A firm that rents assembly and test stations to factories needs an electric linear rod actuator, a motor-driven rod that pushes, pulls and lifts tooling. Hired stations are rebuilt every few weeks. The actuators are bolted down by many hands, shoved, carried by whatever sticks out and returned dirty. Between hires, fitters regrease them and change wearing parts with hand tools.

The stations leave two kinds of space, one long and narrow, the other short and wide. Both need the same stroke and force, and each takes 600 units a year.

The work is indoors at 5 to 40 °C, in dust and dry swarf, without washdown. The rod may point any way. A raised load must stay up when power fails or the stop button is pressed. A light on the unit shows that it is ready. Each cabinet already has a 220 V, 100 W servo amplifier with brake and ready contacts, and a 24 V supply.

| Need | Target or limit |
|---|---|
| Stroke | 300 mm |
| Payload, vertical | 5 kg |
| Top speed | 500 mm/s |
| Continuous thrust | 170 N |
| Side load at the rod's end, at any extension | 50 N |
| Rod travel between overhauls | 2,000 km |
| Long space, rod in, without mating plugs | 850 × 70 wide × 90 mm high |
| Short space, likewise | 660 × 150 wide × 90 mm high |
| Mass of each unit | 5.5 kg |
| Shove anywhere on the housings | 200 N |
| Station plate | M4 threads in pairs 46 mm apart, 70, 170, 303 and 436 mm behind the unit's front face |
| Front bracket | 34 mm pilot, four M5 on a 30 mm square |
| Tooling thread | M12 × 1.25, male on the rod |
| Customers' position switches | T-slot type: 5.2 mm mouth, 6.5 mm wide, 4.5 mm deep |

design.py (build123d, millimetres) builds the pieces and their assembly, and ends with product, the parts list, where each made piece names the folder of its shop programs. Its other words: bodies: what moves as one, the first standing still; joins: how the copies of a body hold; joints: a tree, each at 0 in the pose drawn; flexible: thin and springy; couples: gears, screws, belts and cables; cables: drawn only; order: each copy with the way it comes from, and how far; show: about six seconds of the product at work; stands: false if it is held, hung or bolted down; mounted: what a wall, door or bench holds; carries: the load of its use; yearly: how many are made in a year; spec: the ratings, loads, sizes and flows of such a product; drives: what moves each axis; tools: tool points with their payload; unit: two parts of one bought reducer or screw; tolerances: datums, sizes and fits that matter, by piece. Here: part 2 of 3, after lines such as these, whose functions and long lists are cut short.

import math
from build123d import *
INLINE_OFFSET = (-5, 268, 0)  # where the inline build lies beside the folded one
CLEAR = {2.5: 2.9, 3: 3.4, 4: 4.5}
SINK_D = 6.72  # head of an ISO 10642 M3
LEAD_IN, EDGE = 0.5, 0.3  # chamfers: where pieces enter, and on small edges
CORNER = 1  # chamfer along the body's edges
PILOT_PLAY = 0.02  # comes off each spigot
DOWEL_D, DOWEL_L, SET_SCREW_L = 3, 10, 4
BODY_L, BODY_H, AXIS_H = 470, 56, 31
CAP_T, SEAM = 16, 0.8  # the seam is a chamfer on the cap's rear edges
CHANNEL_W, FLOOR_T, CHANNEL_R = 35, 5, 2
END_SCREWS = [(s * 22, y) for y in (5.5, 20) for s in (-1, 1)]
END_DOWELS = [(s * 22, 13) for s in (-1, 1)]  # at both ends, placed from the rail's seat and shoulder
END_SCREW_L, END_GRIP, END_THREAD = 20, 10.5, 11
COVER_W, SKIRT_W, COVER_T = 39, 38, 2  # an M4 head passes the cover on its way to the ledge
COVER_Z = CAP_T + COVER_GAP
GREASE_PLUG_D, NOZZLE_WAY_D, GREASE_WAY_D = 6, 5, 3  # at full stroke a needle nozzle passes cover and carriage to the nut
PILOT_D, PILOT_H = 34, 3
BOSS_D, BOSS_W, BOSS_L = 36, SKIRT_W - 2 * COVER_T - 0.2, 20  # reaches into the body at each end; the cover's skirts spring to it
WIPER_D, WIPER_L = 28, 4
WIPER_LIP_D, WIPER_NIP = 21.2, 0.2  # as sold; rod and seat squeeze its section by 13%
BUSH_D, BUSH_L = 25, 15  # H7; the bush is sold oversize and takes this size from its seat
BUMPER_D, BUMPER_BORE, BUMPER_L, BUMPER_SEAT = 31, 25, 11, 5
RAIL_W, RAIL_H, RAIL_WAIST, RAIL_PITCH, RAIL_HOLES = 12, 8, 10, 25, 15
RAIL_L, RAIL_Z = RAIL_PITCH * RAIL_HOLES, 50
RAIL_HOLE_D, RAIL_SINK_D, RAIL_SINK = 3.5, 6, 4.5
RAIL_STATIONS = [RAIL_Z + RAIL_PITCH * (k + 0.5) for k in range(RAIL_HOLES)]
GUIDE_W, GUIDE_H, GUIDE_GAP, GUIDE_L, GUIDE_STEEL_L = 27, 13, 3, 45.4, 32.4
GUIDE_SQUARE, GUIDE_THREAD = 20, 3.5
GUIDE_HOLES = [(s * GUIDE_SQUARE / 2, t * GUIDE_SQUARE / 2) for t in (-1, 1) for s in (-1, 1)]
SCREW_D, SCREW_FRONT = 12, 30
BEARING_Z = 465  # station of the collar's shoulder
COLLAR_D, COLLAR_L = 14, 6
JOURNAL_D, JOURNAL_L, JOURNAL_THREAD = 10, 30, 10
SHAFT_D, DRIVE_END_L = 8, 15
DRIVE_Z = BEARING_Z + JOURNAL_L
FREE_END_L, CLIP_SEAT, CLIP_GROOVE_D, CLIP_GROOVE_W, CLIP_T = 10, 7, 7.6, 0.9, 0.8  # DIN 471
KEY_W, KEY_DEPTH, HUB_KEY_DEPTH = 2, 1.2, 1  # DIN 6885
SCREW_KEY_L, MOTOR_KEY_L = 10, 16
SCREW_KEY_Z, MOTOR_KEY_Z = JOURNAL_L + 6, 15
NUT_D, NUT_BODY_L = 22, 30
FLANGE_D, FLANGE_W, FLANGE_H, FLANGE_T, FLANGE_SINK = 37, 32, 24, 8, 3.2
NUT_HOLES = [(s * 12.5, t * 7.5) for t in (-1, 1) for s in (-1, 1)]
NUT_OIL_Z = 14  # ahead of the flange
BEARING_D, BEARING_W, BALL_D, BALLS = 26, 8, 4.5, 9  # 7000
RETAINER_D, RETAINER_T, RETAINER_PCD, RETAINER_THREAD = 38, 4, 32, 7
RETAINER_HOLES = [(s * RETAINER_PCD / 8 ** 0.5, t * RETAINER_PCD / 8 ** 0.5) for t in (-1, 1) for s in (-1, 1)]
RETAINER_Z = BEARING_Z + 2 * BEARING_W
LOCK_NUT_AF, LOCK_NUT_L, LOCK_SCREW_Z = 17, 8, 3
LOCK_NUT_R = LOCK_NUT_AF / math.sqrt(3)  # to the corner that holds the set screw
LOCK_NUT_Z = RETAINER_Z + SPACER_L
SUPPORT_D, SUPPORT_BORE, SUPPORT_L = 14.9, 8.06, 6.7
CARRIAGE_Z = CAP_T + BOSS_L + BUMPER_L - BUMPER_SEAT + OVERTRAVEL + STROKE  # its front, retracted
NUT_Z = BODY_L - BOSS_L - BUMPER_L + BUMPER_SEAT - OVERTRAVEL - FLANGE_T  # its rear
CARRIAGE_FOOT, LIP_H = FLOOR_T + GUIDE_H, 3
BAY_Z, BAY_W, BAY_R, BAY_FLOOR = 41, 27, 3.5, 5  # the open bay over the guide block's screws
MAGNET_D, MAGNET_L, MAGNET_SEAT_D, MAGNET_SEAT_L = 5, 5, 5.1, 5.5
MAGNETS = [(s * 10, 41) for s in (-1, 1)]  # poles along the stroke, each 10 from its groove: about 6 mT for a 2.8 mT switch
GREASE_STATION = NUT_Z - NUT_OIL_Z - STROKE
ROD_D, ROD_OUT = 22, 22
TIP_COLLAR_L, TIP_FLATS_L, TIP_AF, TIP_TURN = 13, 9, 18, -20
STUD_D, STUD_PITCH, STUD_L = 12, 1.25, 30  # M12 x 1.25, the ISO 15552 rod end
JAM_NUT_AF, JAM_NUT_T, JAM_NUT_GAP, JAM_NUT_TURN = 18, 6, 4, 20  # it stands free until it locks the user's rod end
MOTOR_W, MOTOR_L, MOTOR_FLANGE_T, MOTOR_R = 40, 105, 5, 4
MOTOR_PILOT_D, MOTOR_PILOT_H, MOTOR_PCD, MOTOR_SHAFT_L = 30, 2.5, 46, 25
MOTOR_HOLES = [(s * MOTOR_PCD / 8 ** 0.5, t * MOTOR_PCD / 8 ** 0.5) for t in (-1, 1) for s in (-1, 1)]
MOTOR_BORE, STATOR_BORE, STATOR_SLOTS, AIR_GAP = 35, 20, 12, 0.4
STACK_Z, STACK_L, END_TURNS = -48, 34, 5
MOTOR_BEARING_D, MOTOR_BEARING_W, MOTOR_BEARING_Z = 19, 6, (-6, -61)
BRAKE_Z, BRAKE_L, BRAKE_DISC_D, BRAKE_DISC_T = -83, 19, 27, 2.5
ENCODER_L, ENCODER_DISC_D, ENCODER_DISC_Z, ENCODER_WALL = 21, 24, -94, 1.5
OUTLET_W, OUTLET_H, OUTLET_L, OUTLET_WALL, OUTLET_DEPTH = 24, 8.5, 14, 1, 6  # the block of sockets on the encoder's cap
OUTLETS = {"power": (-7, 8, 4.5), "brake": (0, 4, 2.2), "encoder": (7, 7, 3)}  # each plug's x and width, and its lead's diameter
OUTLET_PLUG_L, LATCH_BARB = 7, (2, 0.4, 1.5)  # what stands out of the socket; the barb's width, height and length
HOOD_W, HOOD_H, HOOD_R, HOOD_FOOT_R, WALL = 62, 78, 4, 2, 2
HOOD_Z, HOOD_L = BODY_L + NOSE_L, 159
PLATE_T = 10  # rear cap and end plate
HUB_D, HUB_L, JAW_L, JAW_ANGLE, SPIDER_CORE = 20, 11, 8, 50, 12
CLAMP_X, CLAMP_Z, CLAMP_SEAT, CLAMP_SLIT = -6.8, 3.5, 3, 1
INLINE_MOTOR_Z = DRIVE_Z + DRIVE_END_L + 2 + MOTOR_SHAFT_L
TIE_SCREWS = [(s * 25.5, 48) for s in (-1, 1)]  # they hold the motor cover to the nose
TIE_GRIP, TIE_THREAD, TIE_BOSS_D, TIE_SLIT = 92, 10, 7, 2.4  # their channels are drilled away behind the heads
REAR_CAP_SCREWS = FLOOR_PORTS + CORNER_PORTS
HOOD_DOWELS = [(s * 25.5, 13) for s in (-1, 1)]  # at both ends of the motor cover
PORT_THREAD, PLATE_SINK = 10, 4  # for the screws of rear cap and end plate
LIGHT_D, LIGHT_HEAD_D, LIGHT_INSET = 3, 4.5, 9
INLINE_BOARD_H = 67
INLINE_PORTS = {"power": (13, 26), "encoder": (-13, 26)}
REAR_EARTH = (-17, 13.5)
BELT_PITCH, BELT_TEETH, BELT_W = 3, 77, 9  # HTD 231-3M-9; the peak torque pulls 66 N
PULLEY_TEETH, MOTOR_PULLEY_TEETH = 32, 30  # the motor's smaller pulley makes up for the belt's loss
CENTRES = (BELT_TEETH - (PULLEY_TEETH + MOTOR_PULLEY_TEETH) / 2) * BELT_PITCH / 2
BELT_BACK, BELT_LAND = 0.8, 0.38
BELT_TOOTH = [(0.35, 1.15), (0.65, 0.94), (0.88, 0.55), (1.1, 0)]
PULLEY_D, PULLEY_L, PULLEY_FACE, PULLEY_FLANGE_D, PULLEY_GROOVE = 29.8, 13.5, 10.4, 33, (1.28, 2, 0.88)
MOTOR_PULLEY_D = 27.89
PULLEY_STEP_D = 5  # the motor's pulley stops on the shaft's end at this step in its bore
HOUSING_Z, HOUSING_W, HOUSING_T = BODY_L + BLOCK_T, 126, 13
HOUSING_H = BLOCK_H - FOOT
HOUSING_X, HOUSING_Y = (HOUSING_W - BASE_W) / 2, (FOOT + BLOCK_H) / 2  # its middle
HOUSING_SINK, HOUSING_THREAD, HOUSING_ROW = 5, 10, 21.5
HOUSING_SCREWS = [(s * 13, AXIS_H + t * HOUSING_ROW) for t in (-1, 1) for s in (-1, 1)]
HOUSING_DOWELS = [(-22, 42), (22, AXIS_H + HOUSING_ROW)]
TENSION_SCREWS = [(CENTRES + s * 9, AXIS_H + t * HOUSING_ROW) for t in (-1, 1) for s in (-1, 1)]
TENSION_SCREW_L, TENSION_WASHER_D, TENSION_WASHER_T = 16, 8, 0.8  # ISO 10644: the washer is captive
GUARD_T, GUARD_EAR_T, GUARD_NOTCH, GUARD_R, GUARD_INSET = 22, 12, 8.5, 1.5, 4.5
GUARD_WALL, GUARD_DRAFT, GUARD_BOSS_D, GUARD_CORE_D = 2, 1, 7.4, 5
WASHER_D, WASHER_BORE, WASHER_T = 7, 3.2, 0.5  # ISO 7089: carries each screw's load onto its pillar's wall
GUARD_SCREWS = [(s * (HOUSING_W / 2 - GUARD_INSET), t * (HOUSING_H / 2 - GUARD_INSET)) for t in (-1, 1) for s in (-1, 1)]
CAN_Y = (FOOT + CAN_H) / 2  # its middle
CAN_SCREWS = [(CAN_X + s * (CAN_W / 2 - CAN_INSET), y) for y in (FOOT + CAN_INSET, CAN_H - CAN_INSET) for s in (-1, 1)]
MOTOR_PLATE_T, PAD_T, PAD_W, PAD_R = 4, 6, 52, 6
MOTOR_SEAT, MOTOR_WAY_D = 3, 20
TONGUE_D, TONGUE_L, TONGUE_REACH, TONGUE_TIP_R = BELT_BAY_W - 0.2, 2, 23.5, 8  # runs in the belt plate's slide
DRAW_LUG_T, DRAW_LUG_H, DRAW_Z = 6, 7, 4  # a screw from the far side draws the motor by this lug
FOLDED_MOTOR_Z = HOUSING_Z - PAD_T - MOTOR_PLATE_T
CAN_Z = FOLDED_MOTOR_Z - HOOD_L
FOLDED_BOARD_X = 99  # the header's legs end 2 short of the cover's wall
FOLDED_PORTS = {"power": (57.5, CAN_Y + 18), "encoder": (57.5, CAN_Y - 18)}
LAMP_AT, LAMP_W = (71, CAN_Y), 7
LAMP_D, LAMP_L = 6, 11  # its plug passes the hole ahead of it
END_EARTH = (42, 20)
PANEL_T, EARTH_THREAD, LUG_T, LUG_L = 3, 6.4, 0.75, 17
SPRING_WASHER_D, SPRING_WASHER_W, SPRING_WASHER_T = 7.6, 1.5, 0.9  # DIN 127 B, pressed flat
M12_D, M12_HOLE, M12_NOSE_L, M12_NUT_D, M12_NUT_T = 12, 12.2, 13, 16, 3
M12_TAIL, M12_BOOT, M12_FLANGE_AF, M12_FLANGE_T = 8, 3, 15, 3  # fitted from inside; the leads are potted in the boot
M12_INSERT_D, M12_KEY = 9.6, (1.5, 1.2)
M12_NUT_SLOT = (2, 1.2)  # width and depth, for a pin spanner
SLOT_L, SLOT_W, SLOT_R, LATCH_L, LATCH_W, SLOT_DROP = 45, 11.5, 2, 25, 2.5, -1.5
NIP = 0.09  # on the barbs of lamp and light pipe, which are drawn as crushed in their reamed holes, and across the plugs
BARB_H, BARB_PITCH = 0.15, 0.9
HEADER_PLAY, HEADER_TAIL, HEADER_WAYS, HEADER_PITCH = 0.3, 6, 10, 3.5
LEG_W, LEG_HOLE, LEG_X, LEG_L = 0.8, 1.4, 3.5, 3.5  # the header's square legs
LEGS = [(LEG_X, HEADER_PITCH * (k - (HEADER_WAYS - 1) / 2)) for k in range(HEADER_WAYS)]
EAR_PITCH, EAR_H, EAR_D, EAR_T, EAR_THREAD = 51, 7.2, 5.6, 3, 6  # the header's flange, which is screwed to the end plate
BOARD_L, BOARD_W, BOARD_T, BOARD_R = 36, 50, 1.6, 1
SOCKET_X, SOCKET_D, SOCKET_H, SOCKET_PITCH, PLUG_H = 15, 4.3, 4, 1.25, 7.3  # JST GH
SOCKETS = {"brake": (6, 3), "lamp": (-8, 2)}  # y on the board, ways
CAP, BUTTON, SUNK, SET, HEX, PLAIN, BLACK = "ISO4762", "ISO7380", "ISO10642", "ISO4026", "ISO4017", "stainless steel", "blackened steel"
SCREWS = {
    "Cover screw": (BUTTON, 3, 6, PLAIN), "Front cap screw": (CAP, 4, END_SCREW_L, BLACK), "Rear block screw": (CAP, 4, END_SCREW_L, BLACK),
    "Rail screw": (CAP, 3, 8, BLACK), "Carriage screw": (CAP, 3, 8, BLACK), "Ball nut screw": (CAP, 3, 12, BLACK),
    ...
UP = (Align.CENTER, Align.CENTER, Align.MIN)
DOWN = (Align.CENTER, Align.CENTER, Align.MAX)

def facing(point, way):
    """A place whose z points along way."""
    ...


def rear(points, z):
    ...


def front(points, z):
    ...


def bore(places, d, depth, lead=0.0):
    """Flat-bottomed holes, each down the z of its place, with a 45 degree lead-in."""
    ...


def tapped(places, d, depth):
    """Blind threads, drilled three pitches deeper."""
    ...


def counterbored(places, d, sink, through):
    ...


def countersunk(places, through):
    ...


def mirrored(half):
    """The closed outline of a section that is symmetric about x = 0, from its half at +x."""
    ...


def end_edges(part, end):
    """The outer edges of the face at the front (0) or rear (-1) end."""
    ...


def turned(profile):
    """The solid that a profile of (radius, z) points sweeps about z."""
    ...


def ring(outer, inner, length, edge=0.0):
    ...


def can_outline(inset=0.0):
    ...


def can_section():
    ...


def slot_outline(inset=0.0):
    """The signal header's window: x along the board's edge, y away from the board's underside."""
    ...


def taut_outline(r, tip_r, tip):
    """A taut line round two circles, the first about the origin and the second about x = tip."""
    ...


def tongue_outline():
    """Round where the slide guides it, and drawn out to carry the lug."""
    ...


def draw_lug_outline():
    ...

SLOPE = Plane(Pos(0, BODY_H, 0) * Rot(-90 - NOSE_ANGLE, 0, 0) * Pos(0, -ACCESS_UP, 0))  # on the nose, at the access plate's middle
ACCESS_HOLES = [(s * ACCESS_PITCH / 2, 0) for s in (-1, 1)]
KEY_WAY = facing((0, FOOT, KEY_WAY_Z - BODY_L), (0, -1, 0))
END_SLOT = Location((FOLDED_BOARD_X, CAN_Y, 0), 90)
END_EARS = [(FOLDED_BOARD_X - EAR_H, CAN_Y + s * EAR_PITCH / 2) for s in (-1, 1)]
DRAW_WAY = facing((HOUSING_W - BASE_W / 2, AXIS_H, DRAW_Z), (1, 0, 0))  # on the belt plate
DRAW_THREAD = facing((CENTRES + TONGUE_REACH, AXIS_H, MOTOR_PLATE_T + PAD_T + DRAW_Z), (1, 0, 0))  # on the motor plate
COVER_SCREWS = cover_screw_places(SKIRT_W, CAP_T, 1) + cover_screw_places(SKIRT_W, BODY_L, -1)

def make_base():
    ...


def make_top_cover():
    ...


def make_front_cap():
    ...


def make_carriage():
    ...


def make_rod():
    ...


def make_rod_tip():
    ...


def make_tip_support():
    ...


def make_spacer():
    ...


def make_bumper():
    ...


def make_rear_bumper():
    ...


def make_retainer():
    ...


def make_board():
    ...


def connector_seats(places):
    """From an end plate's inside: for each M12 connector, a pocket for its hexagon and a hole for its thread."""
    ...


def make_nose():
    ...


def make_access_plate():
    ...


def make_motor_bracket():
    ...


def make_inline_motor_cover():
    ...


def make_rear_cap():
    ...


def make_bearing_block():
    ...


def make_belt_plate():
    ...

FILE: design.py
def guard_body(inset):
    """The belt cover's drafted outside, or with inset the room in it."""
    slope = math.tan(math.radians(GUARD_DRAFT))
    width, height = HOUSING_W - 2 * inset, HOUSING_H - 2 * inset
    with BuildPart() as body:
        with BuildSketch():
            RectangleRounded(width, height, GUARD_R)
        extrude(amount=GUARD_T - inset, taper=GUARD_DRAFT)
        notch = 2 * (GUARD_NOTCH + inset + (GUARD_T - GUARD_EAR_T) * slope)
        with BuildSketch(Plane.XY.offset(GUARD_T)):  # a notch for each corner screw
            with GridLocations(HOUSING_W, HOUSING_H, 2, 2):
                RectangleRounded(notch, notch, GUARD_R + inset + 1)
        extrude(amount=GUARD_EAR_T - GUARD_T - inset, taper=GUARD_DRAFT, mode=Mode.SUBTRACT)
        fillet(end_edges(body, -1), LEAD_IN)
    return body.part


def make_belt_cover():
    with BuildPart() as guard:
        add(guard_body(0))
        add(guard_body(GUARD_WALL), mode=Mode.SUBTRACT)
        with Locations(*GUARD_SCREWS):  # pillars under the screw heads
            Cone(GUARD_BOSS_D / 2, GUARD_BOSS_D / 2 + 0.2, GUARD_EAR_T - 1, align=UP)
            Cone(GUARD_CORE_D / 2, GUARD_CORE_D / 2 - 0.2, GUARD_EAR_T - GUARD_WALL, align=UP, mode=Mode.SUBTRACT)
            Cylinder(CLEAR[3] / 2, GUARD_EAR_T, align=UP, mode=Mode.SUBTRACT)
    return guard.part


def make_motor_plate():
    at = [(CENTRES, AXIS_H)]
    with BuildPart() as plate:
        extrude(can_outline(), amount=MOTOR_PLATE_T)
        chamfer(end_edges(plate, -1), LEAD_IN)
        with BuildSketch(Plane.XY.offset(MOTOR_PLATE_T)):
            with Locations(*at):
                RectangleRounded(PAD_W, PAD_W, PAD_R)
        extrude(amount=PAD_T)
        for outline, height in ((tongue_outline(), TONGUE_L), (draw_lug_outline(), DRAW_LUG_H)):
            extrude(Pos(0, 0, MOTOR_PLATE_T + PAD_T) * outline, amount=height, dir=(0, 0, 1))
        bore([DRAW_THREAD], 3, DRAW_LUG_T)  # M3
        bore(front(at, 0), MOTOR_PILOT_D, MOTOR_SEAT, LEAD_IN)
        bore(front(at, 0), MOTOR_WAY_D, MOTOR_PLATE_T + PAD_T + TONGUE_L)
        bore(front([(CENTRES + x, AXIS_H + y) for x, y in MOTOR_HOLES] + TENSION_SCREWS, 0), 4, MOTOR_PLATE_T + PAD_T)  # M4
        countersunk(rear(CAN_SCREWS, MOTOR_PLATE_T), MOTOR_PLATE_T)
    return plate.part


def make_folded_motor_cover():
    with BuildPart() as cover:
        extrude(can_section(), amount=HOOD_L, dir=(0, 0, 1))
        bore(front(CAN_SCREWS, 0) + rear(CAN_SCREWS, HOOD_L), 3, PORT_THREAD)  # M3
    return cover.part


def make_end_plate():
    with BuildPart() as plate:
        extrude(can_outline(), amount=-PLATE_T)
        chamfer(end_edges(plate, 0), CORNER / 2)
        extrude(END_SLOT * slot_outline(), amount=PLATE_T, dir=(0, 0, -1), mode=Mode.SUBTRACT)
        connector_seats(rear(FOLDED_PORTS.values(), 0))
        bore(front([LAMP_AT], -PLATE_T), LAMP_D, PLATE_T)
        tapped(rear(END_EARS, 0), 2.5, EAR_THREAD)
        counterbored(front(CAN_SCREWS, -PLATE_T), 3, PLATE_SINK, PLATE_T)
        tapped(rear([END_EARTH], 0), 4, EARTH_THREAD)
    return plate.part


# ---------------------------------------------------------------- bought: fasteners
def hex_socket(z, across, depth):
    with BuildSketch() as socket:
        RegularPolygon(across / 2, 6, major_radius=False)
    extrude(Pos(0, 0, z) * socket.sketch, amount=-depth, mode=Mode.SUBTRACT)


def make_cap_screw(d, length):
    head, key = {2.5: (4.5, 2), 3: (5.5, 2.5), 4: (7, 3)}[d]
    with BuildPart() as screw:
        Cylinder(head / 2, d, align=UP)
        Cylinder(d / 2, length, align=DOWN)
        chamfer(end_edges(screw, 0) + end_edges(screw, -1), d / 10)
        hex_socket(d, key, 0.55 * d)
    return screw.part


def make_button_screw(length):
    with BuildPart() as screw:
        with BuildSketch(Plane.XZ):
            with BuildLine():
                Polyline((1.3, 1.65), (0, 1.65), (0, -length), (1.2, -length), (1.5, 0.3 - length), (1.5, 0), (2.85, 0), (2.85, 0.3))
                RadiusArc((2.85, 0.3), (1.3, 1.65), -3)
            make_face()
        revolve(axis=Axis.Z)
        hex_socket(1.65, 2, 1.1)
    return screw.part


def make_sunk_screw(length):
    with BuildPart() as screw:
        add(turned([(0, 0), (0, -length), (1.2, -length), (1.5, 0.3 - length), (1.5, 1.5 - SINK_D / 2), (SINK_D / 2, 0)]))
        hex_socket(0, 2, 1.1)
    return screw.part


def make_set_screw(length):
    with BuildPart() as screw:
        Cylinder(1.5, length, align=DOWN)
        chamfer(end_edges(screw, 0), 0.35)
        hex_socket(0, 1.5, 1.5)
    return screw.part


def make_hex_screw(length):
    across, head = 5.5, 2
    with BuildPart() as screw:
        add(make_hex_nut(3, across, head))
        with Locations((0, 0, head)):
            Cylinder(1.5, head + length, align=DOWN)
        chamfer(end_edges(screw, 0), EDGE)
    return screw.part


def make_tension_screw():
    """z = 0 under its head, above its washer."""
    with BuildPart() as screw:
        add(make_cap_screw(4, TENSION_SCREW_L))
        Cylinder(TENSION_WASHER_D / 2, TENSION_WASHER_T, align=DOWN)
    return screw.part


def make_screw(standard, d, length):
    if standard == CAP:
        return make_cap_screw(d, length)
    return {BUTTON: make_button_screw, SUNK: make_sunk_screw, SET: make_set_screw, HEX: make_hex_screw}[standard](length)  # all M3


def make_pin(d, length):
    with BuildPart() as pin:
        Cylinder(d / 2, length, align=UP)
        chamfer(pin.edges().filter_by(GeomType.CIRCLE), min(0.3, length / 15))
    return pin.part


def make_hex_nut(d, across, height):
    corner = across / math.sqrt(3)
    bevel = (corner - across / 2) * math.tan(math.radians(30))
    with BuildPart() as nut:
        with BuildSketch():
            RegularPolygon(across / 2, 6, major_radius=False)
        extrude(amount=height)
        add(turned([(d / 2, 0), (across / 2 - 0.1, 0), (corner + 0.1, bevel + 0.1),
                    (corner + 0.1, height - bevel - 0.1), (across / 2 - 0.1, height), (d / 2, height)]), mode=Mode.INTERSECT)
    return nut.part


def make_key(length):
    """Lies along z in a shaft's keyway at +x."""
    with BuildPart() as key:
        with BuildSketch(Plane.YZ.offset(SHAFT_D / 2 - KEY_DEPTH)):
            SlotOverall(length, KEY_W, rotation=90)
        extrude(amount=KEY_W)
    return key.part


def hub_bore(length):
    """The bore and keyway of a hub on an 8 mm shaft."""
    Cylinder(SHAFT_D / 2, length, align=UP, mode=Mode.SUBTRACT)
    Box(SHAFT_D / 2 + HUB_KEY_DEPTH, KEY_W, length, align=(Align.MIN, Align.CENTER, Align.MIN), mode=Mode.SUBTRACT)


def make_circlip():
    inner, lug, back, gap, wide = CLIP_GROOVE_D / 2, 3.2, 1.5, 1.8, 2.4
    with BuildPart() as clip:
        with BuildSketch():
            with Locations((0, 0.2 * back)):
                Circle(inner + 0.8 * back)
            with Locations((0, -0.6 * inner)):
                Rectangle(gap + 2 * wide, inner + lug, align=(Align.CENTER, Align.MAX))
            Circle(inner + lug, mode=Mode.INTERSECT)
            Circle(inner, mode=Mode.SUBTRACT)
            Rectangle(gap, inner + 2 * lug, align=(Align.CENTER, Align.MAX), mode=Mode.SUBTRACT)
            with Locations(*[(s * (gap + wide) / 2, -inner - lug / 2) for s in (-1, 1)]):
                Circle(0.6, mode=Mode.SUBTRACT)
        extrude(amount=CLIP_T)
    return clip.part


def make_lock_nut():
    with BuildPart() as nut:
        add(make_hex_nut(JOURNAL_D, LOCK_NUT_AF, LOCK_NUT_L), rotation=(0, 0, 90))
        bore([facing((0, LOCK_NUT_R, LOCK_SCREW_Z), (0, 1, 0))], 3, LOCK_NUT_R)  # its brass pad is left out
    return nut.part


def make_spring_washer():
    with BuildPart() as washer:
        add(ring(SPRING_WASHER_D, SPRING_WASHER_D - 2 * SPRING_WASHER_W, SPRING_WASHER_T))
        with Locations(Location((SPRING_WASHER_D / 2, 0, SPRING_WASHER_T / 2), (30, 0, 0))):  # the slanting split
            Box(SPRING_WASHER_D / 2, 0.3, 4 * SPRING_WASHER_T, mode=Mode.SUBTRACT)
    return washer.part


# ---------------------------------------------------------------- bought: guide, screw and bearings
def rail_section(play):
    w, waist, h = RAIL_W / 2 + play, RAIL_WAIST / 2 + play, RAIL_H
    with BuildSketch() as section:
        Polygon(*mirrored([(w, 0), (w, 0.45 * h), (waist, 0.58 * h), (waist, 0.68 * h), (w, 0.8 * h), (w, 0.95 * h + play), (w - 0.05 * h, h + play)]), align=None)
    return section.sketch


def make_rail():
    with BuildPart() as rail:
        extrude(rail_section(0), amount=RAIL_L, dir=(0, 0, 1))
        holes = [facing((0, RAIL_H, z - RAIL_Z), (0, 1, 0)) for z in RAIL_STATIONS]
        bore(holes, RAIL_SINK_D, RAIL_SINK)
        bore(holes, RAIL_HOLE_D, RAIL_H)
    return rail.part


def make_guide_block():
    low = (Align.CENTER, Align.MIN, Align.CENTER)
    with BuildPart() as block:
        with Locations((0, GUIDE_GAP, 0)):
            Box(GUIDE_W, GUIDE_H - GUIDE_GAP, GUIDE_STEEL_L, align=low)
            Box(GUIDE_W - 0.8, GUIDE_H - GUIDE_GAP - 0.5, GUIDE_L, align=low)  # the ball returns
        extrude(rail_section(0.05), amount=GUIDE_L, both=True, mode=Mode.SUBTRACT)
        bore([facing((x, GUIDE_H, z), (0, 1, 0)) for x, z in GUIDE_HOLES], 3, GUIDE_THREAD)
    return block.part


def make_ball_screw():
    """z = 0 at the collar's shoulder."""
    r, shaft, journal, tip = SCREW_D / 2, SHAFT_D / 2, JOURNAL_D / 2, SCREW_FRONT - BEARING_Z
    groove, end = tip - CLIP_SEAT, JOURNAL_L + DRIVE_END_L
    with BuildPart() as screw:
        with BuildSketch(Plane.XZ):
            # the ball thread is drawn plain, at its major diameter
            Polygon((0, tip - FREE_END_L), (shaft - LEAD_IN, tip - FREE_END_L), (shaft, tip - FREE_END_L + LEAD_IN),
                    (shaft, groove - CLIP_GROOVE_W), (CLIP_GROOVE_D / 2, groove - CLIP_GROOVE_W), (CLIP_GROOVE_D / 2, groove), (shaft, groove),
                    (shaft, tip), (r - LEAD_IN, tip), (r, tip + LEAD_IN), (r, -COLLAR_L), (COLLAR_D / 2, -COLLAR_L), (COLLAR_D / 2, 0),
                    (journal, 0), (journal, JOURNAL_L - LEAD_IN), (journal - LEAD_IN, JOURNAL_L), (shaft, JOURNAL_L),
                    (shaft, end - LEAD_IN), (shaft - LEAD_IN, end), (0, end), align=None)
        revolve(axis=Axis.Z)
        add(Pos(0, 0, SCREW_KEY_Z) * make_key(SCREW_KEY_L), mode=Mode.SUBTRACT)
    return screw.part


def make_ball_nut():
    """z = 0 at the flange's seat."""
    with BuildPart() as nut:
        with BuildSketch():
            Circle(FLANGE_D / 2)
            Rectangle(FLANGE_W, FLANGE_H, mode=Mode.INTERSECT)
        extrude(amount=FLANGE_T)
        Cylinder((NUT_D - PILOT_PLAY) / 2, NUT_BODY_L, align=DOWN)
        chamfer(end_edges(nut, 0), LEAD_IN)
        bore([Pos(0, 0, FLANGE_T)], SCREW_D + 0.1, FLANGE_T + NUT_BODY_L)
        bore([Pos(0, 0, FLANGE_T), *front([(0, 0)], -NUT_BODY_L)], 17, 1)  # wiper seats
        counterbored(rear(NUT_HOLES, FLANGE_T), 3, FLANGE_SINK, FLANGE_T)
        bore([facing((NUT_D / 2, 0, -NUT_OIL_Z), (1, 0, 0))], GREASE_WAY_D, NUT_D / 2)
    return nut.part


BALL_CIRCLE = (BEARING_D + JOURNAL_D) / 2
INNER_LAND_D, OUTER_LAND_D, SEAL_T, SEAL_INSET, SEAL_GAP = 15, 21, 0.7, 0.4, 0.1


def make_inner_ring():
    with BuildPart() as inner:
        add(ring(INNER_LAND_D, JOURNAL_D, BEARING_W, 0.3))
        with Locations((0, 0, BEARING_W / 2)):
            Torus(BALL_CIRCLE / 2, BALL_D / 2 + 0.03, mode=Mode.SUBTRACT)
    return inner.part


def make_outer_ring():
    """The outer ring with its balls, cage and two seals."""
    with BuildPart() as outer:
        add(ring(BEARING_D, OUTER_LAND_D, BEARING_W, 0.3))
        with Locations((0, 0, SEAL_INSET), (0, 0, BEARING_W - SEAL_INSET - SEAL_T)):
            add(ring(OUTER_LAND_D, INNER_LAND_D + 2 * SEAL_GAP, SEAL_T))
        with Locations((0, 0, BEARING_W / 2)):
            Cylinder(BALL_CIRCLE / 2 + 0.5, 2)
            Cylinder(BALL_CIRCLE / 2 - 0.5, 2, mode=Mode.SUBTRACT)
            with PolarLocations(BALL_CIRCLE / 2, BALLS):
                Sphere(BALL_D / 2, rotation=(0, 0, 180))
    return outer.part


def make_bush():
    return ring(BUSH_D, ROD_D, BUSH_L, 0.3)


def make_wiper():
    """Its lip points outward; a steel ring in the rubber keeps the outside tight in the seat."""
    lip, heel, r = WIPER_LIP_D / 2, ROD_D / 2 + 0.5, (WIPER_D + WIPER_NIP) / 2
    return turned([(lip, 0.4), (lip + 0.7, 0), (heel + 0.8, 2), (r - 1.2, 2), (r - 1.2, 0), (r, 0), (r, WIPER_L - EDGE), (r - EDGE, WIPER_L),
                   (heel, WIPER_L), (heel, 2.4)])


def make_grease_plug():
    """Its bead catches behind the cover's wall."""
    r = GREASE_PLUG_D / 2
    return turned([(0, 1), (r + 0.7, 1), (r + 1.2, 0.5), (r + 1.2, 0), (r + 0.1, 0), (r + 0.1, -COVER_T), (r + 0.5, -COVER_T), (r + 0.5, -COVER_T - 0.2),
                   (r - 0.3, -COVER_T - 0.7), (0, -COVER_T - 0.7)])


# ---------------------------------------------------------------- bought: servo motor (flange face at z = 0, sockets at +y)
def motor_section():
    with BuildSketch() as section:
        RectangleRounded(MOTOR_W, MOTOR_W, MOTOR_R)
        with GridLocations(MOTOR_W, MOTOR_W, 2, 2):  # room for the screws and their key
            RectangleRounded(15.4, 15.4, 3.9, mode=Mode.SUBTRACT)
    return section.sketch


def make_motor_plug(name):
    """A bevelled corner keys it, and a barb latches it in the socket's wall; its lead leaves toward the motor's axis."""
    x, width, _ = OUTLETS[name]
    barb_w, barb_h, barb_l = LATCH_BARB
    top = MOTOR_W / 2 + OUTLET_H - OUTLET_WALL
    with BuildPart() as plug:
        with BuildSketch(Plane.XY.offset(-MOTOR_L - OUTLET_PLUG_L)) as section:
            with Locations((x, top)):
                Rectangle(width, OUTLET_H - 2 * OUTLET_WALL, align=(Align.CENTER, Align.MAX))
            chamfer(section.vertices().group_by(Axis.Y)[0].sort_by(Axis.X)[0], CORNER)
        extrude(amount=OUTLET_PLUG_L + OUTLET_DEPTH)
        with BuildSketch(Plane.YZ.offset(x)):
            with Locations((top, OUTLET_DEPTH / 2 - MOTOR_L)):
                Polygon((0, 0), (barb_h, 0), (0, barb_l), align=None)
        extrude(amount=barb_w / 2, both=True)
    return plug.part


def make_motor_frame():
    length, (front_z, rear_z) = MOTOR_L - ENCODER_L, MOTOR_BEARING_Z
    with BuildPart() as frame:
        extrude(motor_section(), amount=-length)
        with BuildSketch():
            RectangleRounded(MOTOR_W, MOTOR_W, MOTOR_R)
            with Locations(*MOTOR_HOLES):
                Circle(CLEAR[4] / 2, mode=Mode.SUBTRACT)
        extrude(amount=-MOTOR_FLANGE_T)
        Cylinder((MOTOR_PILOT_D - 0.02) / 2, MOTOR_PILOT_H, align=UP)
        chamfer(end_edges(frame, -1), 0.3)
        bore([Pos(0, 0, MOTOR_PILOT_H)], SHAFT_D + 0.4, length)
        bore([Pos(0, 0, 0)], MOTOR_BEARING_D, -rear_z)
        bore([Pos(0, 0, front_z - 1)], MOTOR_BORE, front_z - 1 - rear_z - MOTOR_BEARING_W)  # the stator's room
        bore([Pos(0, 0, BRAKE_Z + BRAKE_L + 1)], MOTOR_BORE, length)  # the brake's room
    return frame.part


def make_motor_stator():
    with BuildPart() as stator:
        with BuildSketch(Plane.XY.offset(STACK_Z)):
            Circle(MOTOR_BORE / 2)
            Circle(STATOR_BORE / 2, mode=Mode.SUBTRACT)
            with PolarLocations(STATOR_BORE / 2 + 3.5, STATOR_SLOTS):
                Rectangle(4.2, 3.6, mode=Mode.SUBTRACT)
        extrude(amount=STACK_L)
    return stator.part


def make_motor_windings():
    with BuildPart() as windings:
        with BuildSketch(Plane.XY.offset(STACK_Z)):
            with PolarLocations(STATOR_BORE / 2 + 3.5, STATOR_SLOTS):
                Rectangle(4.2, 3.6)
        extrude(amount=STACK_L)
        with Locations((0, 0, STACK_Z - END_TURNS), (0, 0, STACK_Z + STACK_L)):
            add(ring(MOTOR_BORE - 2, STATOR_BORE + 1.5, END_TURNS, 0.6))
    return windings.part


def make_motor_rotor():
    """Shaft with magnets, brake disc and encoder disc."""
    with BuildPart() as rotor:
        with Locations((0, 0, ENCODER_DISC_Z)):
            Cylinder(SHAFT_D / 2, MOTOR_SHAFT_L - ENCODER_DISC_Z, align=UP)
            chamfer(end_edges(rotor, -1), LEAD_IN)
            Cylinder(ENCODER_DISC_D / 2, 1, align=UP)
        with Locations((0, 0, STACK_Z)):
            Cylinder(STATOR_BORE / 2 - AIR_GAP, STACK_L, align=UP)
        with Locations((0, 0, MOTOR_BEARING_Z[0])):
            Cylinder(SHAFT_D / 2 + 1, MOTOR_BEARING_Z[0] - MOTOR_BEARING_Z[1] - MOTOR_BEARING_W, align=DOWN)
        with Locations((0, 0, BRAKE_Z + BRAKE_L - 1.6)):
            Cylinder(BRAKE_DISC_D / 2, BRAKE_DISC_T, align=DOWN)
        add(Pos(0, 0, MOTOR_KEY_Z) * make_key(MOTOR_KEY_L), mode=Mode.SUBTRACT)
    return rotor.part


def make_motor_bearing():
    return ring(MOTOR_BEARING_D, SHAFT_D + 0.04, MOTOR_BEARING_W, 0.3)


def make_motor_brake():
    """Coil body with the armature and plate that pinch the disc."""
    with BuildPart() as brake:
        add(Pos(0, 0, BRAKE_Z) * ring(MOTOR_BORE, SHAFT_D + 3, BRAKE_L))
        bore([Pos(0, 0, BRAKE_Z + BRAKE_L - 1.5)], BRAKE_DISC_D + 1, BRAKE_DISC_T + 0.2)
    return brake.part


def make_motor_encoder():
    with BuildPart() as encoder:
        extrude(Pos(0, 0, -MOTOR_L) * motor_section(), amount=ENCODER_L)
        with Locations((0, MOTOR_W / 2, -MOTOR_L)):
            Box(OUTLET_W, OUTLET_H, OUTLET_L, align=(Align.CENTER, Align.MIN, Align.MIN))
        add([make_motor_plug(name) for name in OUTLETS], mode=Mode.SUBTRACT)
        bore([Pos(0, 0, ENCODER_L - MOTOR_L)], MOTOR_BORE, ENCODER_L - ENCODER_WALL)
        with Locations((0, 0, ENCODER_DISC_Z - 2)):  # the reader's board
            Cylinder(MOTOR_BORE / 2, BOARD_T, align=DOWN)
            with Locations((0, ENCODER_DISC_D / 2 - 3, 0)):
                Box(6, 5, 1.5, align=UP)
    return encoder.part


# ---------------------------------------------------------------- bought: coupling and belt drive
def wedge(angle, middle):
    """A sector of the given angle, longer than the coupling's radius."""
    with BuildSketch() as sector:
        Polygon((0, 0), *[(HUB_D * math.cos(math.radians(a)), HUB_D * math.sin(math.radians(a))) for a in (middle - angle / 2, middle + angle / 2)], align=None)
    return sector.sketch


def make_coupling_hub():
    with BuildPart() as hub:
        Cylinder(HUB_D / 2, HUB_L, align=UP)
        chamfer(end_edges(hub, 0), LEAD_IN)
        with BuildSketch(Plane.XY.offset(HUB_L)):
            add([wedge(JAW_ANGLE, 0), wedge(JAW_ANGLE, 180)])
            Circle(HUB_D / 2, mode=Mode.INTERSECT)
            Circle(SPIDER_CORE / 2, mode=Mode.SUBTRACT)
        extrude(amount=JAW_L - LEAD_IN)
        hub_bore(HUB_L)
        Box(HUB_D, CLAMP_SLIT, 2 * CLAMP_Z + CLAMP_SLIT, align=(Align.MAX, Align.CENTER, Align.MIN), mode=Mode.SUBTRACT)
        with Locations((0, 0, 2 * CLAMP_Z)):  # frees the clamping ear
            Box(HUB_D, HUB_D, CLAMP_SLIT, align=(Align.MAX, Align.MIN, Align.MIN), mode=Mode.SUBTRACT)
        mouth = [facing((CLAMP_X, HUB_D / 2, CLAMP_Z), (0, 1, 0))]
        bore(mouth, 4.8, HUB_D / 2 - CLAMP_SEAT)
        bore(mouth, 2.8, HUB_D / 2)
        bore(mouth, 2.5, HUB_D)
    return hub.part


def make_spider():
    with BuildPart() as spider:
        with BuildSketch():
            add([wedge(90 - JAW_ANGLE, 45 + 90 * k) for k in range(4)])
            Circle(HUB_D / 2, mode=Mode.INTERSECT)
            Circle(SPIDER_CORE / 2)
            Circle(SHAFT_D / 2 + 0.3, mode=Mode.SUBTRACT)
        extrude(amount=JAW_L)
    return spider.part


def make_pulley(on_motor):
    depth, width, radius = PULLEY_GROOVE
    rim = (PULLEY_L - PULLEY_FACE) / 2
    # the belt's odd number of teeth sets the motor pulley's grooves half a pitch on
    teeth, d, turn = (MOTOR_PULLEY_TEETH, MOTOR_PULLEY_D, 180 / MOTOR_PULLEY_TEETH) if on_motor else (PULLEY_TEETH, PULLEY_D, 0)
    with BuildSketch() as groove:
        Polygon((0.3, width / 2), (-depth, 0.46 * width), (-depth, -0.46 * width), (0.3, -width / 2), align=None)
        fillet(groove.vertices().sort_by(Axis.X)[:2], radius)
    with BuildPart() as pulley:
        with BuildSketch():
            Circle(d / 2)
            with PolarLocations(d / 2, teeth, turn):
                add(groove.sketch, mode=Mode.SUBTRACT)
        extrude(amount=PULLEY_L)
        if on_motor:
            with Locations((0, 0, 0), (0, 0, PULLEY_L - rim)):
                add(ring(PULLEY_FLANGE_D, SHAFT_D, rim, LEAD_IN))
            Cylinder(PULLEY_STEP_D / 2, PULLEY_L, align=UP, mode=Mode.SUBTRACT)
        hub_bore(FOLDED_MOTOR_Z + MOTOR_SHAFT_L - DRIVE_Z if on_motor else PULLEY_L)
        bore([facing((x * d, y * d, PULLEY_L / 2), (x, y, 0)) for x, y in ((1, 0), (0, 1))], 3, d)
    return pulley.part


def make_belt():
    r, motor_r = [teeth * BELT_PITCH / (2 * math.pi) for teeth in (PULLEY_TEETH, MOTOR_PULLEY_TEETH)]
    slant = math.asin((r - motor_r) / CENTRES)
    wrap, span = r * (math.pi / 2 + slant), CENTRES * math.cos(slant)  # on the screw's pulley, and free, in each half

    def point(s, out):
        """s along the pitch line from the screw pulley's side away from the motor, out from that line."""
        gone = abs(s)
        if gone > wrap + span:
            turn = slant + (gone - wrap - span) / motor_r
            x, y = CENTRES + (motor_r + out) * math.sin(turn), (motor_r + out) * math.cos(turn)
        else:
            turn, along = min(gone, wrap) / r - math.pi / 2, max(gone - wrap, 0)
            x, y = (r + out) * math.sin(turn) + along * math.cos(slant), (r + out) * math.cos(turn) - along * math.sin(slant)
        return (x, -y) if s < 0 else (x, y)

    tooth = [(-u, depth) for u, depth in reversed(BELT_TOOTH)] + BELT_TOOTH
    with BuildPart() as belt:
        with BuildSketch():
            add(taut_outline(r + BELT_BACK, motor_r + BELT_BACK, CENTRES))
            Polygon(*reversed([point((k - BELT_TEETH // 2) * BELT_PITCH + u, -BELT_LAND - depth) for k in range(BELT_TEETH) for u, depth in tooth]),
                    align=None, mode=Mode.SUBTRACT)
        extrude(amount=BELT_W / 2, both=True)
    return belt.part

# ---------------------------------------------------------------- bought: connectors and lamps
def insert_key(mode):
    """The rib that keeps a connector's insert from turning in its shell."""
    with Locations((0, M12_INSERT_D / 2, -M12_TAIL)):
        Box(*M12_KEY, M12_TAIL, align=UP, mode=mode)


def make_m12_shell():
    """z = 0 on the panel's outside."""
    with BuildPart() as shell:
        with BuildSketch(Plane.XY.offset(-PANEL_T)):
            RegularPolygon(M12_FLANGE_AF / 2, 6, major_radius=False)
        extrude(amount=-M12_FLANGE_T)
        with Locations((0, 0, -M12_TAIL)):
            Cylinder(M12_D / 2, M12_TAIL + M12_NOSE_L, align=UP)
        chamfer(end_edges(shell, 0) + end_edges(shell, -1), 0.4)
        bore([Pos(0, 0, M12_NOSE_L)], M12_INSERT_D, M12_TAIL + M12_NOSE_L)
        insert_key(Mode.SUBTRACT)
    return shell.part


def make_panel_nut():
    with BuildPart() as nut:
        add(ring(M12_NUT_D, M12_D, M12_NUT_T))
        chamfer(end_edges(nut, -1), EDGE)
        with Locations((0, 0, M12_NUT_T)):
            Box(M12_NUT_D, *M12_NUT_SLOT, align=DOWN, mode=Mode.SUBTRACT)
    return nut.part


def make_m12_insert(ways, pin):
    with BuildPart() as insert:
        with Locations((0, 0, -M12_TAIL - M12_BOOT)):
            Cylinder(M12_INSERT_D / 2, M12_BOOT + M12_TAIL + M12_NUT_T + 2, align=UP)
        chamfer(end_edges(insert, 0), LEAD_IN)
        insert_key(Mode.ADD)
        with Locations((0, M12_D / 2 - 1.8, 0)):  # coding rib
            Box(1.2, 1, M12_NOSE_L - 1, align=UP)
        with PolarLocations(2.6, ways, 180 / ways):
            Cylinder(pin / 2, M12_NOSE_L - 2, align=UP)
    return insert.part


def make_signal_header():
    """In the board's axes; its mouth reaches through the end plate."""
    across = Plane((0, 0, 0), x_dir=(0, 1, 0), z_dir=(1, 0, 0))
    with BuildPart() as header:
        extrude(across * slot_outline(HEADER_PLAY), amount=PLATE_T - 1, dir=(-1, 0, 0))
        with Locations((0, 0, BOARD_T)):
            Box(HEADER_TAIL, SLOT_L - 2 * SLOT_R, SLOT_DROP + SLOT_W - BOARD_T, align=(Align.MIN, Align.CENTER, Align.MIN))
        with BuildSketch(across):  # flange
            with Locations((0, EAR_H)):
                SlotCenterToCenter(EAR_PITCH, EAR_D)
                with GridLocations(EAR_PITCH, 0, 2, 1):
                    Circle(CLEAR[2.5] / 2, mode=Mode.SUBTRACT)
        extrude(amount=EAR_T)
        extrude(across.offset(-2) * slot_outline(HEADER_PLAY + 1), amount=PLATE_T, dir=(-1, 0, 0), mode=Mode.SUBTRACT)
        with BuildSketch(across.offset(-2)):  # pins
            with Locations(*[(y, SLOT_DROP + SLOT_W / 2) for _, y in LEGS]):
                Rectangle(LEG_W, LEG_W)
        extrude(amount=-5)
        with Locations(*rear(LEGS, BOARD_T)):
            Box(LEG_W, LEG_W, LEG_L, align=DOWN)
    return header.part


def socket_length(ways):
    return (ways - 1) * SOCKET_PITCH + 4.5


def plug_body(ways, mode, nip=0.0):
    """The plug's keyed outline, standing in its socket."""
    with Locations((0, 0, 1)):
        Box(SOCKET_D - 1.6, socket_length(ways) - 1.4 + nip, PLUG_H - 1, align=UP, mode=mode)
        with Locations((SOCKET_D / 2 - 0.8, 0, 0)):
            Box(0.8, 2, PLUG_H - 1, align=UP, mode=mode)


def make_socket(ways):
    with BuildPart() as socket:
        Box(SOCKET_D, socket_length(ways), SOCKET_H, align=UP)
        plug_body(ways, Mode.SUBTRACT)
    return socket.part


def make_plug(ways):
    with BuildPart() as plug:
        plug_body(ways, Mode.ADD, NIP / 2)
    return plug.part


def make_earth_lug():
    with BuildPart() as lug:
        with BuildSketch():
            Circle(4)
            Rectangle(8, 2.8, align=(Align.MIN, Align.CENTER))
            Circle(2.15, mode=Mode.SUBTRACT)
        extrude(amount=LUG_T)
        with BuildSketch(Plane.YZ.offset(7)):
            with Locations((0, 2.2)):
                Circle(2.1)
        extrude(amount=LUG_L - 7)
    return lug.part


def barbed(d, barbs, length):
    """The profile of a stem that is pressed into a hole of d, from under its head to its end."""
    r, root = (d + NIP) / 2, d / 2 - BARB_H
    rings = [point for k in range(barbs) for z in [-0.2 - k * BARB_PITCH] for point in ((root, z), (r, z), (r, z - BARB_PITCH / 2))]
    return [(root, 0), *rings, (root, -0.2 - barbs * BARB_PITCH), (root, EDGE - length), (root - EDGE, -length), (0, -length)]


def make_light_pipe():
    return turned([(0, 0.6), (LIGHT_HEAD_D / 2 - 0.6, 0.6), (LIGHT_HEAD_D / 2, 0), *barbed(LIGHT_D, 2, HOOD_H - INLINE_BOARD_H - 2)])


def make_status_lamp():
    with BuildPart() as lamp:
        with BuildSketch():
            RectangleRounded(LAMP_W, LAMP_W, 0.6)
        extrude(amount=0.8)
        chamfer(end_edges(lamp, -1), EDGE)
        add(turned([(0, 0), *barbed(LAMP_D, 3, LAMP_L)]))
    return lamp.part


# ---------------------------------------------------------------- places
FOLDED = Location(Plane((0, 0, 0), x_dir=(0, 1, 0), z_dir=(1, 0, 0)))
INLINE = Pos(*INLINE_OFFSET) * FOLDED
BUILDS = (INLINE, FOLDED)  # copy 1 of a shared piece is the inline build's, copy 2 the folded one's


def on_axis(z, x=0):
    return Pos(x, AXIS_H, z)


def in_both(*places):
    return [build * place for build in BUILDS for place in places]


MOTORS = (INLINE * Location(Plane((0, AXIS_H, INLINE_MOTOR_Z), x_dir=(0, 1, 0), z_dir=(0, 0, -1))), FOLDED * on_axis(FOLDED_MOTOR_Z, CENTRES))
BOARDS = (INLINE * Location(Plane((0, INLINE_BOARD_H, HOOD_Z + HOOD_L), x_dir=(0, 0, -1), z_dir=(0, -1, 0))),
          FOLDED * Location(Plane((FOLDED_BOARD_X, CAN_Y, CAN_Z), x_dir=(0, 0, 1), z_dir=(-1, 0, 0))))
PORTS = {name: (INLINE * rear([INLINE_PORTS[name]], HOOD_Z + HOOD_L + PLATE_T)[0], FOLDED * front([FOLDED_PORTS[name]], CAN_Z - PLATE_T)[0]) for name in INLINE_PORTS}
LUGS = (INLINE * front([REAR_EARTH], HOOD_Z + HOOD_L)[0] * Rot(0, 0, 180), FOLDED * Pos(*END_EARTH, CAN_Z) * Rot(0, 0, 90))
LAMP = FOLDED * front([LAMP_AT], CAN_Z - PLATE_T)[0]
LOCK_NUTS = (INLINE * on_axis(LOCK_NUT_Z), FOLDED * on_axis(LOCK_NUT_Z) * Rot(0, 0, 180))
HUBS = (INLINE * on_axis(DRIVE_Z), MOTORS[0] * Pos(0, 0, INLINE_MOTOR_Z - DRIVE_Z - 2 * HUB_L - JAW_L))
PULLEYS = (FOLDED * on_axis(DRIVE_Z), FOLDED * on_axis(DRIVE_Z, CENTRES))
ACCESS = INLINE * Pos(0, 0, BODY_L) * SLOPE.location
GUARD = FOLDED * Pos(HOUSING_X, HOUSING_Y, HOUSING_Z + HOUSING_T)
PULLEY_SCREWS = [facing((SHAFT_D / 2 - KEY_DEPTH + KEY_W + SET_SCREW_L, 0, PULLEY_L / 2), (1, 0, 0)), facing((0, SHAFT_D / 2 + SET_SCREW_L, PULLEY_L / 2), (0, 1, 0))]


def socket_place(board, name):
    return board * Pos(SOCKET_X, SOCKETS[name][0], BOARD_T)


if __name__ == "__main__":
    base, top_cover, front_cap, carriage, rod, rod_tip = make_base(), make_top_cover(), make_front_cap(), make_carriage(), make_rod(), make_rod_tip()
    tip_support, spacer, bumper, rear_bumper, retainer, board = make_tip_support(), make_spacer(), make_bumper(), make_rear_bumper(), make_retainer(), make_board()
    rail, guide_block, ball_screw, ball_nut, lock_nut, circlip = make_rail(), make_guide_block(), make_ball_screw(), make_ball_nut(), make_lock_nut(), make_circlip()
    inner_ring, outer_ring, bush, wiper, grease_plug = make_inner_ring(), make_outer_ring(), make_bush(), make_wiper(), make_grease_plug()
    frame, stator, windings, rotor = make_motor_frame(), make_motor_stator(), make_motor_windings(), make_motor_rotor()
    motor_bearing, brake, encoder, hub = make_motor_bearing(), make_motor_brake(), make_motor_encoder(), make_coupling_hub()
    screw_key, motor_key, dowel, magnet = make_key(SCREW_KEY_L), make_key(MOTOR_KEY_L), make_pin(DOWEL_D, DOWEL_L), make_pin(MAGNET_D, MAGNET_L)
    screws, tension_screw = {name: make_screw(*size[:3]) for name, size in SCREWS.items()}, make_tension_screw()
    jam_nut, panel_nut, motor_plugs = make_hex_nut(STUD_D, JAM_NUT_AF, JAM_NUT_T), make_panel_nut(), {name: make_motor_plug(name) for name in OUTLETS}
    shell, power_insert, signal_insert, header, lug = make_m12_shell(), make_m12_insert(4, 1.5), make_m12_insert(8, 0.8), make_signal_header(), make_earth_lug()
    socket, plug, washer, spring_washer = make_socket(3), make_plug(3), ring(WASHER_D, WASHER_BORE, WASHER_T), make_spring_washer()
    bearings = in_both(on_axis(BEARING_Z), on_axis(BEARING_Z + BEARING_W))
    assembly = Compound(children=[
        *[p * base for p in in_both(Pos(0, 0, CAP_T))],  # Base
        *[p * top_cover for p in in_both(Pos(0, 0, COVER_Z))],  # Top cover
        *[p * screws["Cover screw"] for p in in_both(*COVER_SCREWS[:-1])],  # Cover screw
        *[p * screws["Cover bolt"] for p in in_both(COVER_SCREWS[-1])],  # Cover bolt
        *[p * grease_plug for p in in_both(facing((SKIRT_W / 2, AXIS_H, GREASE_STATION), (1, 0, 0)))],  # Grease plug
        *[p * front_cap for p in BUILDS],  # Front cap
        *[p * screws["Front cap screw"] for p in in_both(*front(END_SCREWS, CAP_T - END_GRIP))],  # Front cap screw
        *[p * dowel for p in in_both(*rear(END_DOWELS, CAP_T - DOWEL_L / 2))],  # Front dowel
        *[p * bush for p in in_both(on_axis(WIPER_L - PILOT_H))],  # Rod bush
        *[p * wiper for p in in_both(on_axis(-PILOT_H))],  # Wiper
        *[p * bumper for p in in_both(on_axis(CAP_T + BOSS_L - BUMPER_SEAT))],  # Bumper
        *[p * rear_bumper for p in in_both(on_axis(BODY_L - BOSS_L + BUMPER_SEAT - BUMPER_L))],  # Rear bumper
        *[p * rail for p in in_both(Pos(0, FLOOR_T, RAIL_Z))],  # Rail
        *[p * screws["Rail screw"] for p in in_both(*[facing((0, FLOOR_T + RAIL_H - RAIL_SINK, z), (0, 1, 0)) for z in RAIL_STATIONS])],  # Rail screw
        *[p * guide_block for p in in_both(Pos(0, FLOOR_T, CARRIAGE_Z + BAY_Z))],  # Guide block
        *[p * carriage for p in in_both(Pos(0, 0, CARRIAGE_Z))],  # Carriage
        *[p * screws["Carriage screw"] for p in in_both(*[facing((x, CARRIAGE_FOOT + BAY_FLOOR, CARRIAGE_Z + BAY_Z + z), (0, 1, 0)) for x, z in GUIDE_HOLES])],  # Carriage screw
        *[p * magnet for p in in_both(*front(MAGNETS, CARRIAGE_Z + MAGNET_SEAT_L))],  # Magnet
        *[p * ball_nut for p in in_both(on_axis(NUT_Z))],  # Ball nut
        *[p * screws["Ball nut screw"] for p in in_both(*[on_axis(NUT_Z) * q for q in rear(NUT_HOLES, FLANGE_T - FLANGE_SINK)])],  # Ball nut screw
        *[p * rod for p in in_both(on_axis(-ROD_OUT))],  # Rod
        *[p * rod_tip for p in in_both(on_axis(-ROD_OUT) * Rot(0, 0, TIP_TURN))],  # Rod tip
        *[p * jam_nut for p in in_both(on_axis(-ROD_OUT - TIP_COLLAR_L - JAM_NUT_GAP - JAM_NUT_T) * Rot(0, 0, JAM_NUT_TURN))],  # Jam nut
        *[p * ball_screw for p in in_both(on_axis(BEARING_Z))],  # Ball screw
        *[p * screw_key for p in in_both(on_axis(BEARING_Z + SCREW_KEY_Z))],  # Screw key
        *[p * tip_support for p in in_both(on_axis(SCREW_FRONT - SUPPORT_L))],  # Tip support
        *[p * circlip for p in in_both(on_axis(SCREW_FRONT - CLIP_SEAT - CLIP_T))],  # Circlip
        *[p * inner_ring for p in bearings],  # Bearing inner ring
        *[p * outer_ring for p in bearings],  # Bearing outer ring
        *[p * retainer for p in in_both(on_axis(RETAINER_Z))],  # Retainer
        *[p * screws["Retainer screw"] for p in in_both(*[on_axis(RETAINER_Z) * q for q in rear(RETAINER_HOLES, RETAINER_T)])],  # Retainer screw
        *[p * spacer for p in in_both(on_axis(RETAINER_Z))],  # Spacer
        *[p * lock_nut for p in LOCK_NUTS],  # Lock nut
        *[p * facing((0, JOURNAL_D / 2 + SET_SCREW_L, LOCK_SCREW_Z), (0, 1, 0)) * screws["Lock screw"] for p in LOCK_NUTS],  # Lock screw
        *[p * screws["Rear block screw"] for p in in_both(*rear(END_SCREWS, BODY_L + END_GRIP))],  # Rear block screw
        *[p * dowel for p in in_both(*rear(END_DOWELS, BODY_L - DOWEL_L / 2))],  # Rear dowel
        *[p * frame for p in MOTORS],  # Motor frame
        *[p * stator for p in MOTORS],  # Motor stator
        *[p * windings for p in MOTORS],  # Motor windings
        *[p * rotor for p in MOTORS],  # Motor rotor
        *[p * Pos(0, 0, z) * motor_bearing for p in MOTORS for z in MOTOR_BEARING_Z],  # Motor bearing
        *[p * brake for p in MOTORS],  # Motor brake
        *[p * encoder for p in MOTORS],  # Motor encoder
        *[p * Pos(0, 0, MOTOR_KEY_Z) * motor_key for p in MOTORS],  # Motor key
        *[p * motor_plugs["power"] for p in MOTORS],  # Power plug
        *[p * motor_plugs["brake"] for p in MOTORS],  # Brake plug
        *[p * motor_plugs["encoder"] for p in MOTORS],  # Encoder plug
        *[p * header for p in BOARDS],  # Signal header
        *[p * facing((EAR_T, s * EAR_PITCH / 2, EAR_H), (1, 0, 0)) * screws["Header screw"] for p in BOARDS for s in (-1, 1)],  # Header screw
        *[socket_place(p, "brake") * socket for p in BOARDS],  # Three-way socket
        *[socket_place(p, "brake") * plug for p in BOARDS],  # Three-way plug
        *[p * shell for p in PORTS["power"]],  # Power connector
        *[p * power_insert for p in PORTS["power"]],  # Power insert
        *[p * shell for p in PORTS["encoder"]],  # Encoder connector
        *[p * signal_insert for p in PORTS["encoder"]],  # Encoder insert
        *[p * panel_nut for pair in zip(*PORTS.values()) for p in pair],  # Panel nut
        *[p * lug for p in LUGS],  # Earth lug
        *[p * Pos(0, 0, LUG_T) * spring_washer for p in LUGS],  # Spring washer
        *[p * Pos(0, 0, LUG_T + SPRING_WASHER_T) * screws["Earth screw"] for p in LUGS],  # Earth screw
        INLINE * Pos(0, 0, BODY_L) * make_nose(),  # Nose-1
        ACCESS * make_access_plate(),  # Access plate-1
        *[ACCESS * p * screws["Access screw"] for p in rear(ACCESS_HOLES, 0)],  # Access screw
        *[p * hub for p in HUBS],  # Coupling hub
        *[p * facing((CLAMP_X, CLAMP_SEAT, CLAMP_Z), (0, 1, 0)) * screws["Clamp screw"] for p in HUBS],  # Clamp screw
        INLINE * on_axis(DRIVE_Z + HUB_L) * make_spider(),  # Spider-1
        INLINE * on_axis(HOOD_Z) * make_motor_bracket(),  # Motor bracket-1
        *[MOTORS[0] * p * screws["Inline motor screw"] for p in front(MOTOR_HOLES, -MOTOR_FLANGE_T)],  # Inline motor screw
        INLINE * Pos(0, 0, HOOD_Z) * make_inline_motor_cover(),  # Inline motor cover-1
        BOARDS[0] * board,  # Inline board-1
        INLINE * facing((0, HOOD_H, HOOD_Z + HOOD_L - LIGHT_INSET), (0, 1, 0)) * make_light_pipe(),  # Light pipe-1
        INLINE * Pos(0, 0, HOOD_Z + HOOD_L) * make_rear_cap(),  # Rear cap-1
        *[INLINE * p * dowel for z in (HOOD_Z, HOOD_Z + HOOD_L) for p in rear(HOOD_DOWELS, z - DOWEL_L / 2)],  # Motor cover dowel
        *[INLINE * p * screws["Tie screw"] for p in rear(TIE_SCREWS, HOOD_Z + TIE_GRIP)],  # Tie screw
        *[INLINE * p * screws["Rear cap screw"] for p in rear(REAR_CAP_SCREWS, HOOD_Z + HOOD_L + PLATE_T - PLATE_SINK)],  # Rear cap screw
        FOLDED * Pos(0, 0, BODY_L) * make_bearing_block(),  # Bearing block-1
        FOLDED * Pos(0, 0, BODY_L) * KEY_WAY * screws["Blanking screw"],  # Blanking screw-1
        FOLDED * Pos(0, 0, HOUSING_Z) * make_belt_plate(),  # Belt plate-1
        *[FOLDED * p * dowel for p in rear(HOUSING_DOWELS, HOUSING_Z - DOWEL_L / 2)],  # Belt plate dowel
        *[FOLDED * p * screws["Belt plate screw"] for p in rear(HOUSING_SCREWS, HOUSING_Z + HOUSING_T - HOUSING_SINK)],  # Belt plate screw
        *[FOLDED * p * tension_screw for p in rear(TENSION_SCREWS, HOUSING_Z + HOUSING_T - HOUSING_SINK + TENSION_WASHER_T)],  # Tension screw
        FOLDED * Pos(0, 0, HOUSING_Z) * DRAW_WAY * screws["Draw screw"],  # Draw screw-1
        PULLEYS[0] * make_pulley(False),  # Screw pulley-1
        PULLEYS[1] * make_pulley(True),  # Motor pulley-1
        *[p * q * screws["Pulley screw"] for p in PULLEYS for q in PULLEY_SCREWS],  # Pulley screw
        PULLEYS[0] * Pos(0, 0, PULLEY_L / 2) * make_belt(),  # Belt-1
        GUARD * make_belt_cover(),  # Belt cover-1
        *[GUARD * p * washer for p in rear(GUARD_SCREWS, GUARD_EAR_T)],  # Belt cover washer
        *[GUARD * p * screws["Belt cover screw"] for p in rear(GUARD_SCREWS, GUARD_EAR_T + WASHER_T)],  # Belt cover screw
        FOLDED * Pos(0, 0, FOLDED_MOTOR_Z) * make_motor_plate(),  # Motor plate-1
        *[MOTORS[1] * p * screws["Folded motor screw"] for p in front(MOTOR_HOLES, -MOTOR_FLANGE_T)],  # Folded motor screw
        FOLDED * Pos(0, 0, CAN_Z) * make_folded_motor_cover(),  # Folded motor cover-1
        *[FOLDED * p * screws["Motor cover screw"] for p in rear(CAN_SCREWS, FOLDED_MOTOR_Z + MOTOR_PLATE_T)],  # Motor cover screw
        BOARDS[1] * board,  # Folded board-1
        socket_place(BOARDS[1], "lamp") * make_socket(2),  # Two-way socket-1
        socket_place(BOARDS[1], "lamp") * make_plug(2),  # Two-way plug-1
        FOLDED * Pos(0, 0, CAN_Z) * make_end_plate(),  # End plate-1
        *[FOLDED * p * screws["End plate screw"] for p in front(CAN_SCREWS, CAN_Z - PLATE_T + PLATE_SINK)],  # End plate screw
        LAMP * make_status_lamp(),  # Status lamp-1
    ])


# ---------------------------------------------------------------- the product
def made(folder, material, finish, **more):
    return {"folder": folder, "material": material, "finish": finish, **more}


def bought(name, material, finish, grams, *threads):
    return {"bought": name, "material": material, "finish": finish, "grams": grams, **({"threads": list(threads)} if threads else {})}


def thread(male, d, pitch, start, end):
    return {"male": male, "d": d, "pitch": pitch, "from": list(start), "to": list(end)}


def axial(male, d, pitch, z0, z1, y=0):
    return thread(male, d, pitch, (0, y, z0), (0, y, z1))


def copies(piece, each=1, build=0):
    """The names of one build's copies of a piece."""
    return [f"{piece}-{build * each + k + 1}" for k in range(each)]


def spot(place, *point):
    return [round(v, 3) for v in (place * Pos(*point)).position]


def way(place, *direction):
    return [round(v, 4) for v in (place * Pos(*direction)).position - place.position]


def put(names, side, travel, **more):
    return {"put": [names] if isinstance(names, str) else names, "from": side, "travel": travel, **more}


def group(name, *steps):
    return {"group": name, "steps": list(steps)}


FRONT, REAR, ABOVE, BELOW, NEAR, FAR = [-1, 0, 0], [1, 0, 0], [0, 0, 1], [0, 0, -1], [0, -1, 0], [0, 1, 0]
NAMES = ("inline", "folded")
REAR_BLOCKS, END_PLATES = ("Nose-1", "Bearing block-1"), ("Rear cap-1", "End plate-1")
BOARD_NAMES = ("Inline board-1", "Folded board-1")
MOTOR_PARTS = ("Motor frame", "Motor stator", "Motor windings", "Motor rotor", "Motor brake", "Motor encoder")


def motor_steps(k, key_side):
    n = k + 1
    return [{"put": [f"{part}-{n}" for part in MOTOR_PARTS] + copies("Motor bearing", 2, k)}, put(f"Motor key-{n}", key_side, 10)]
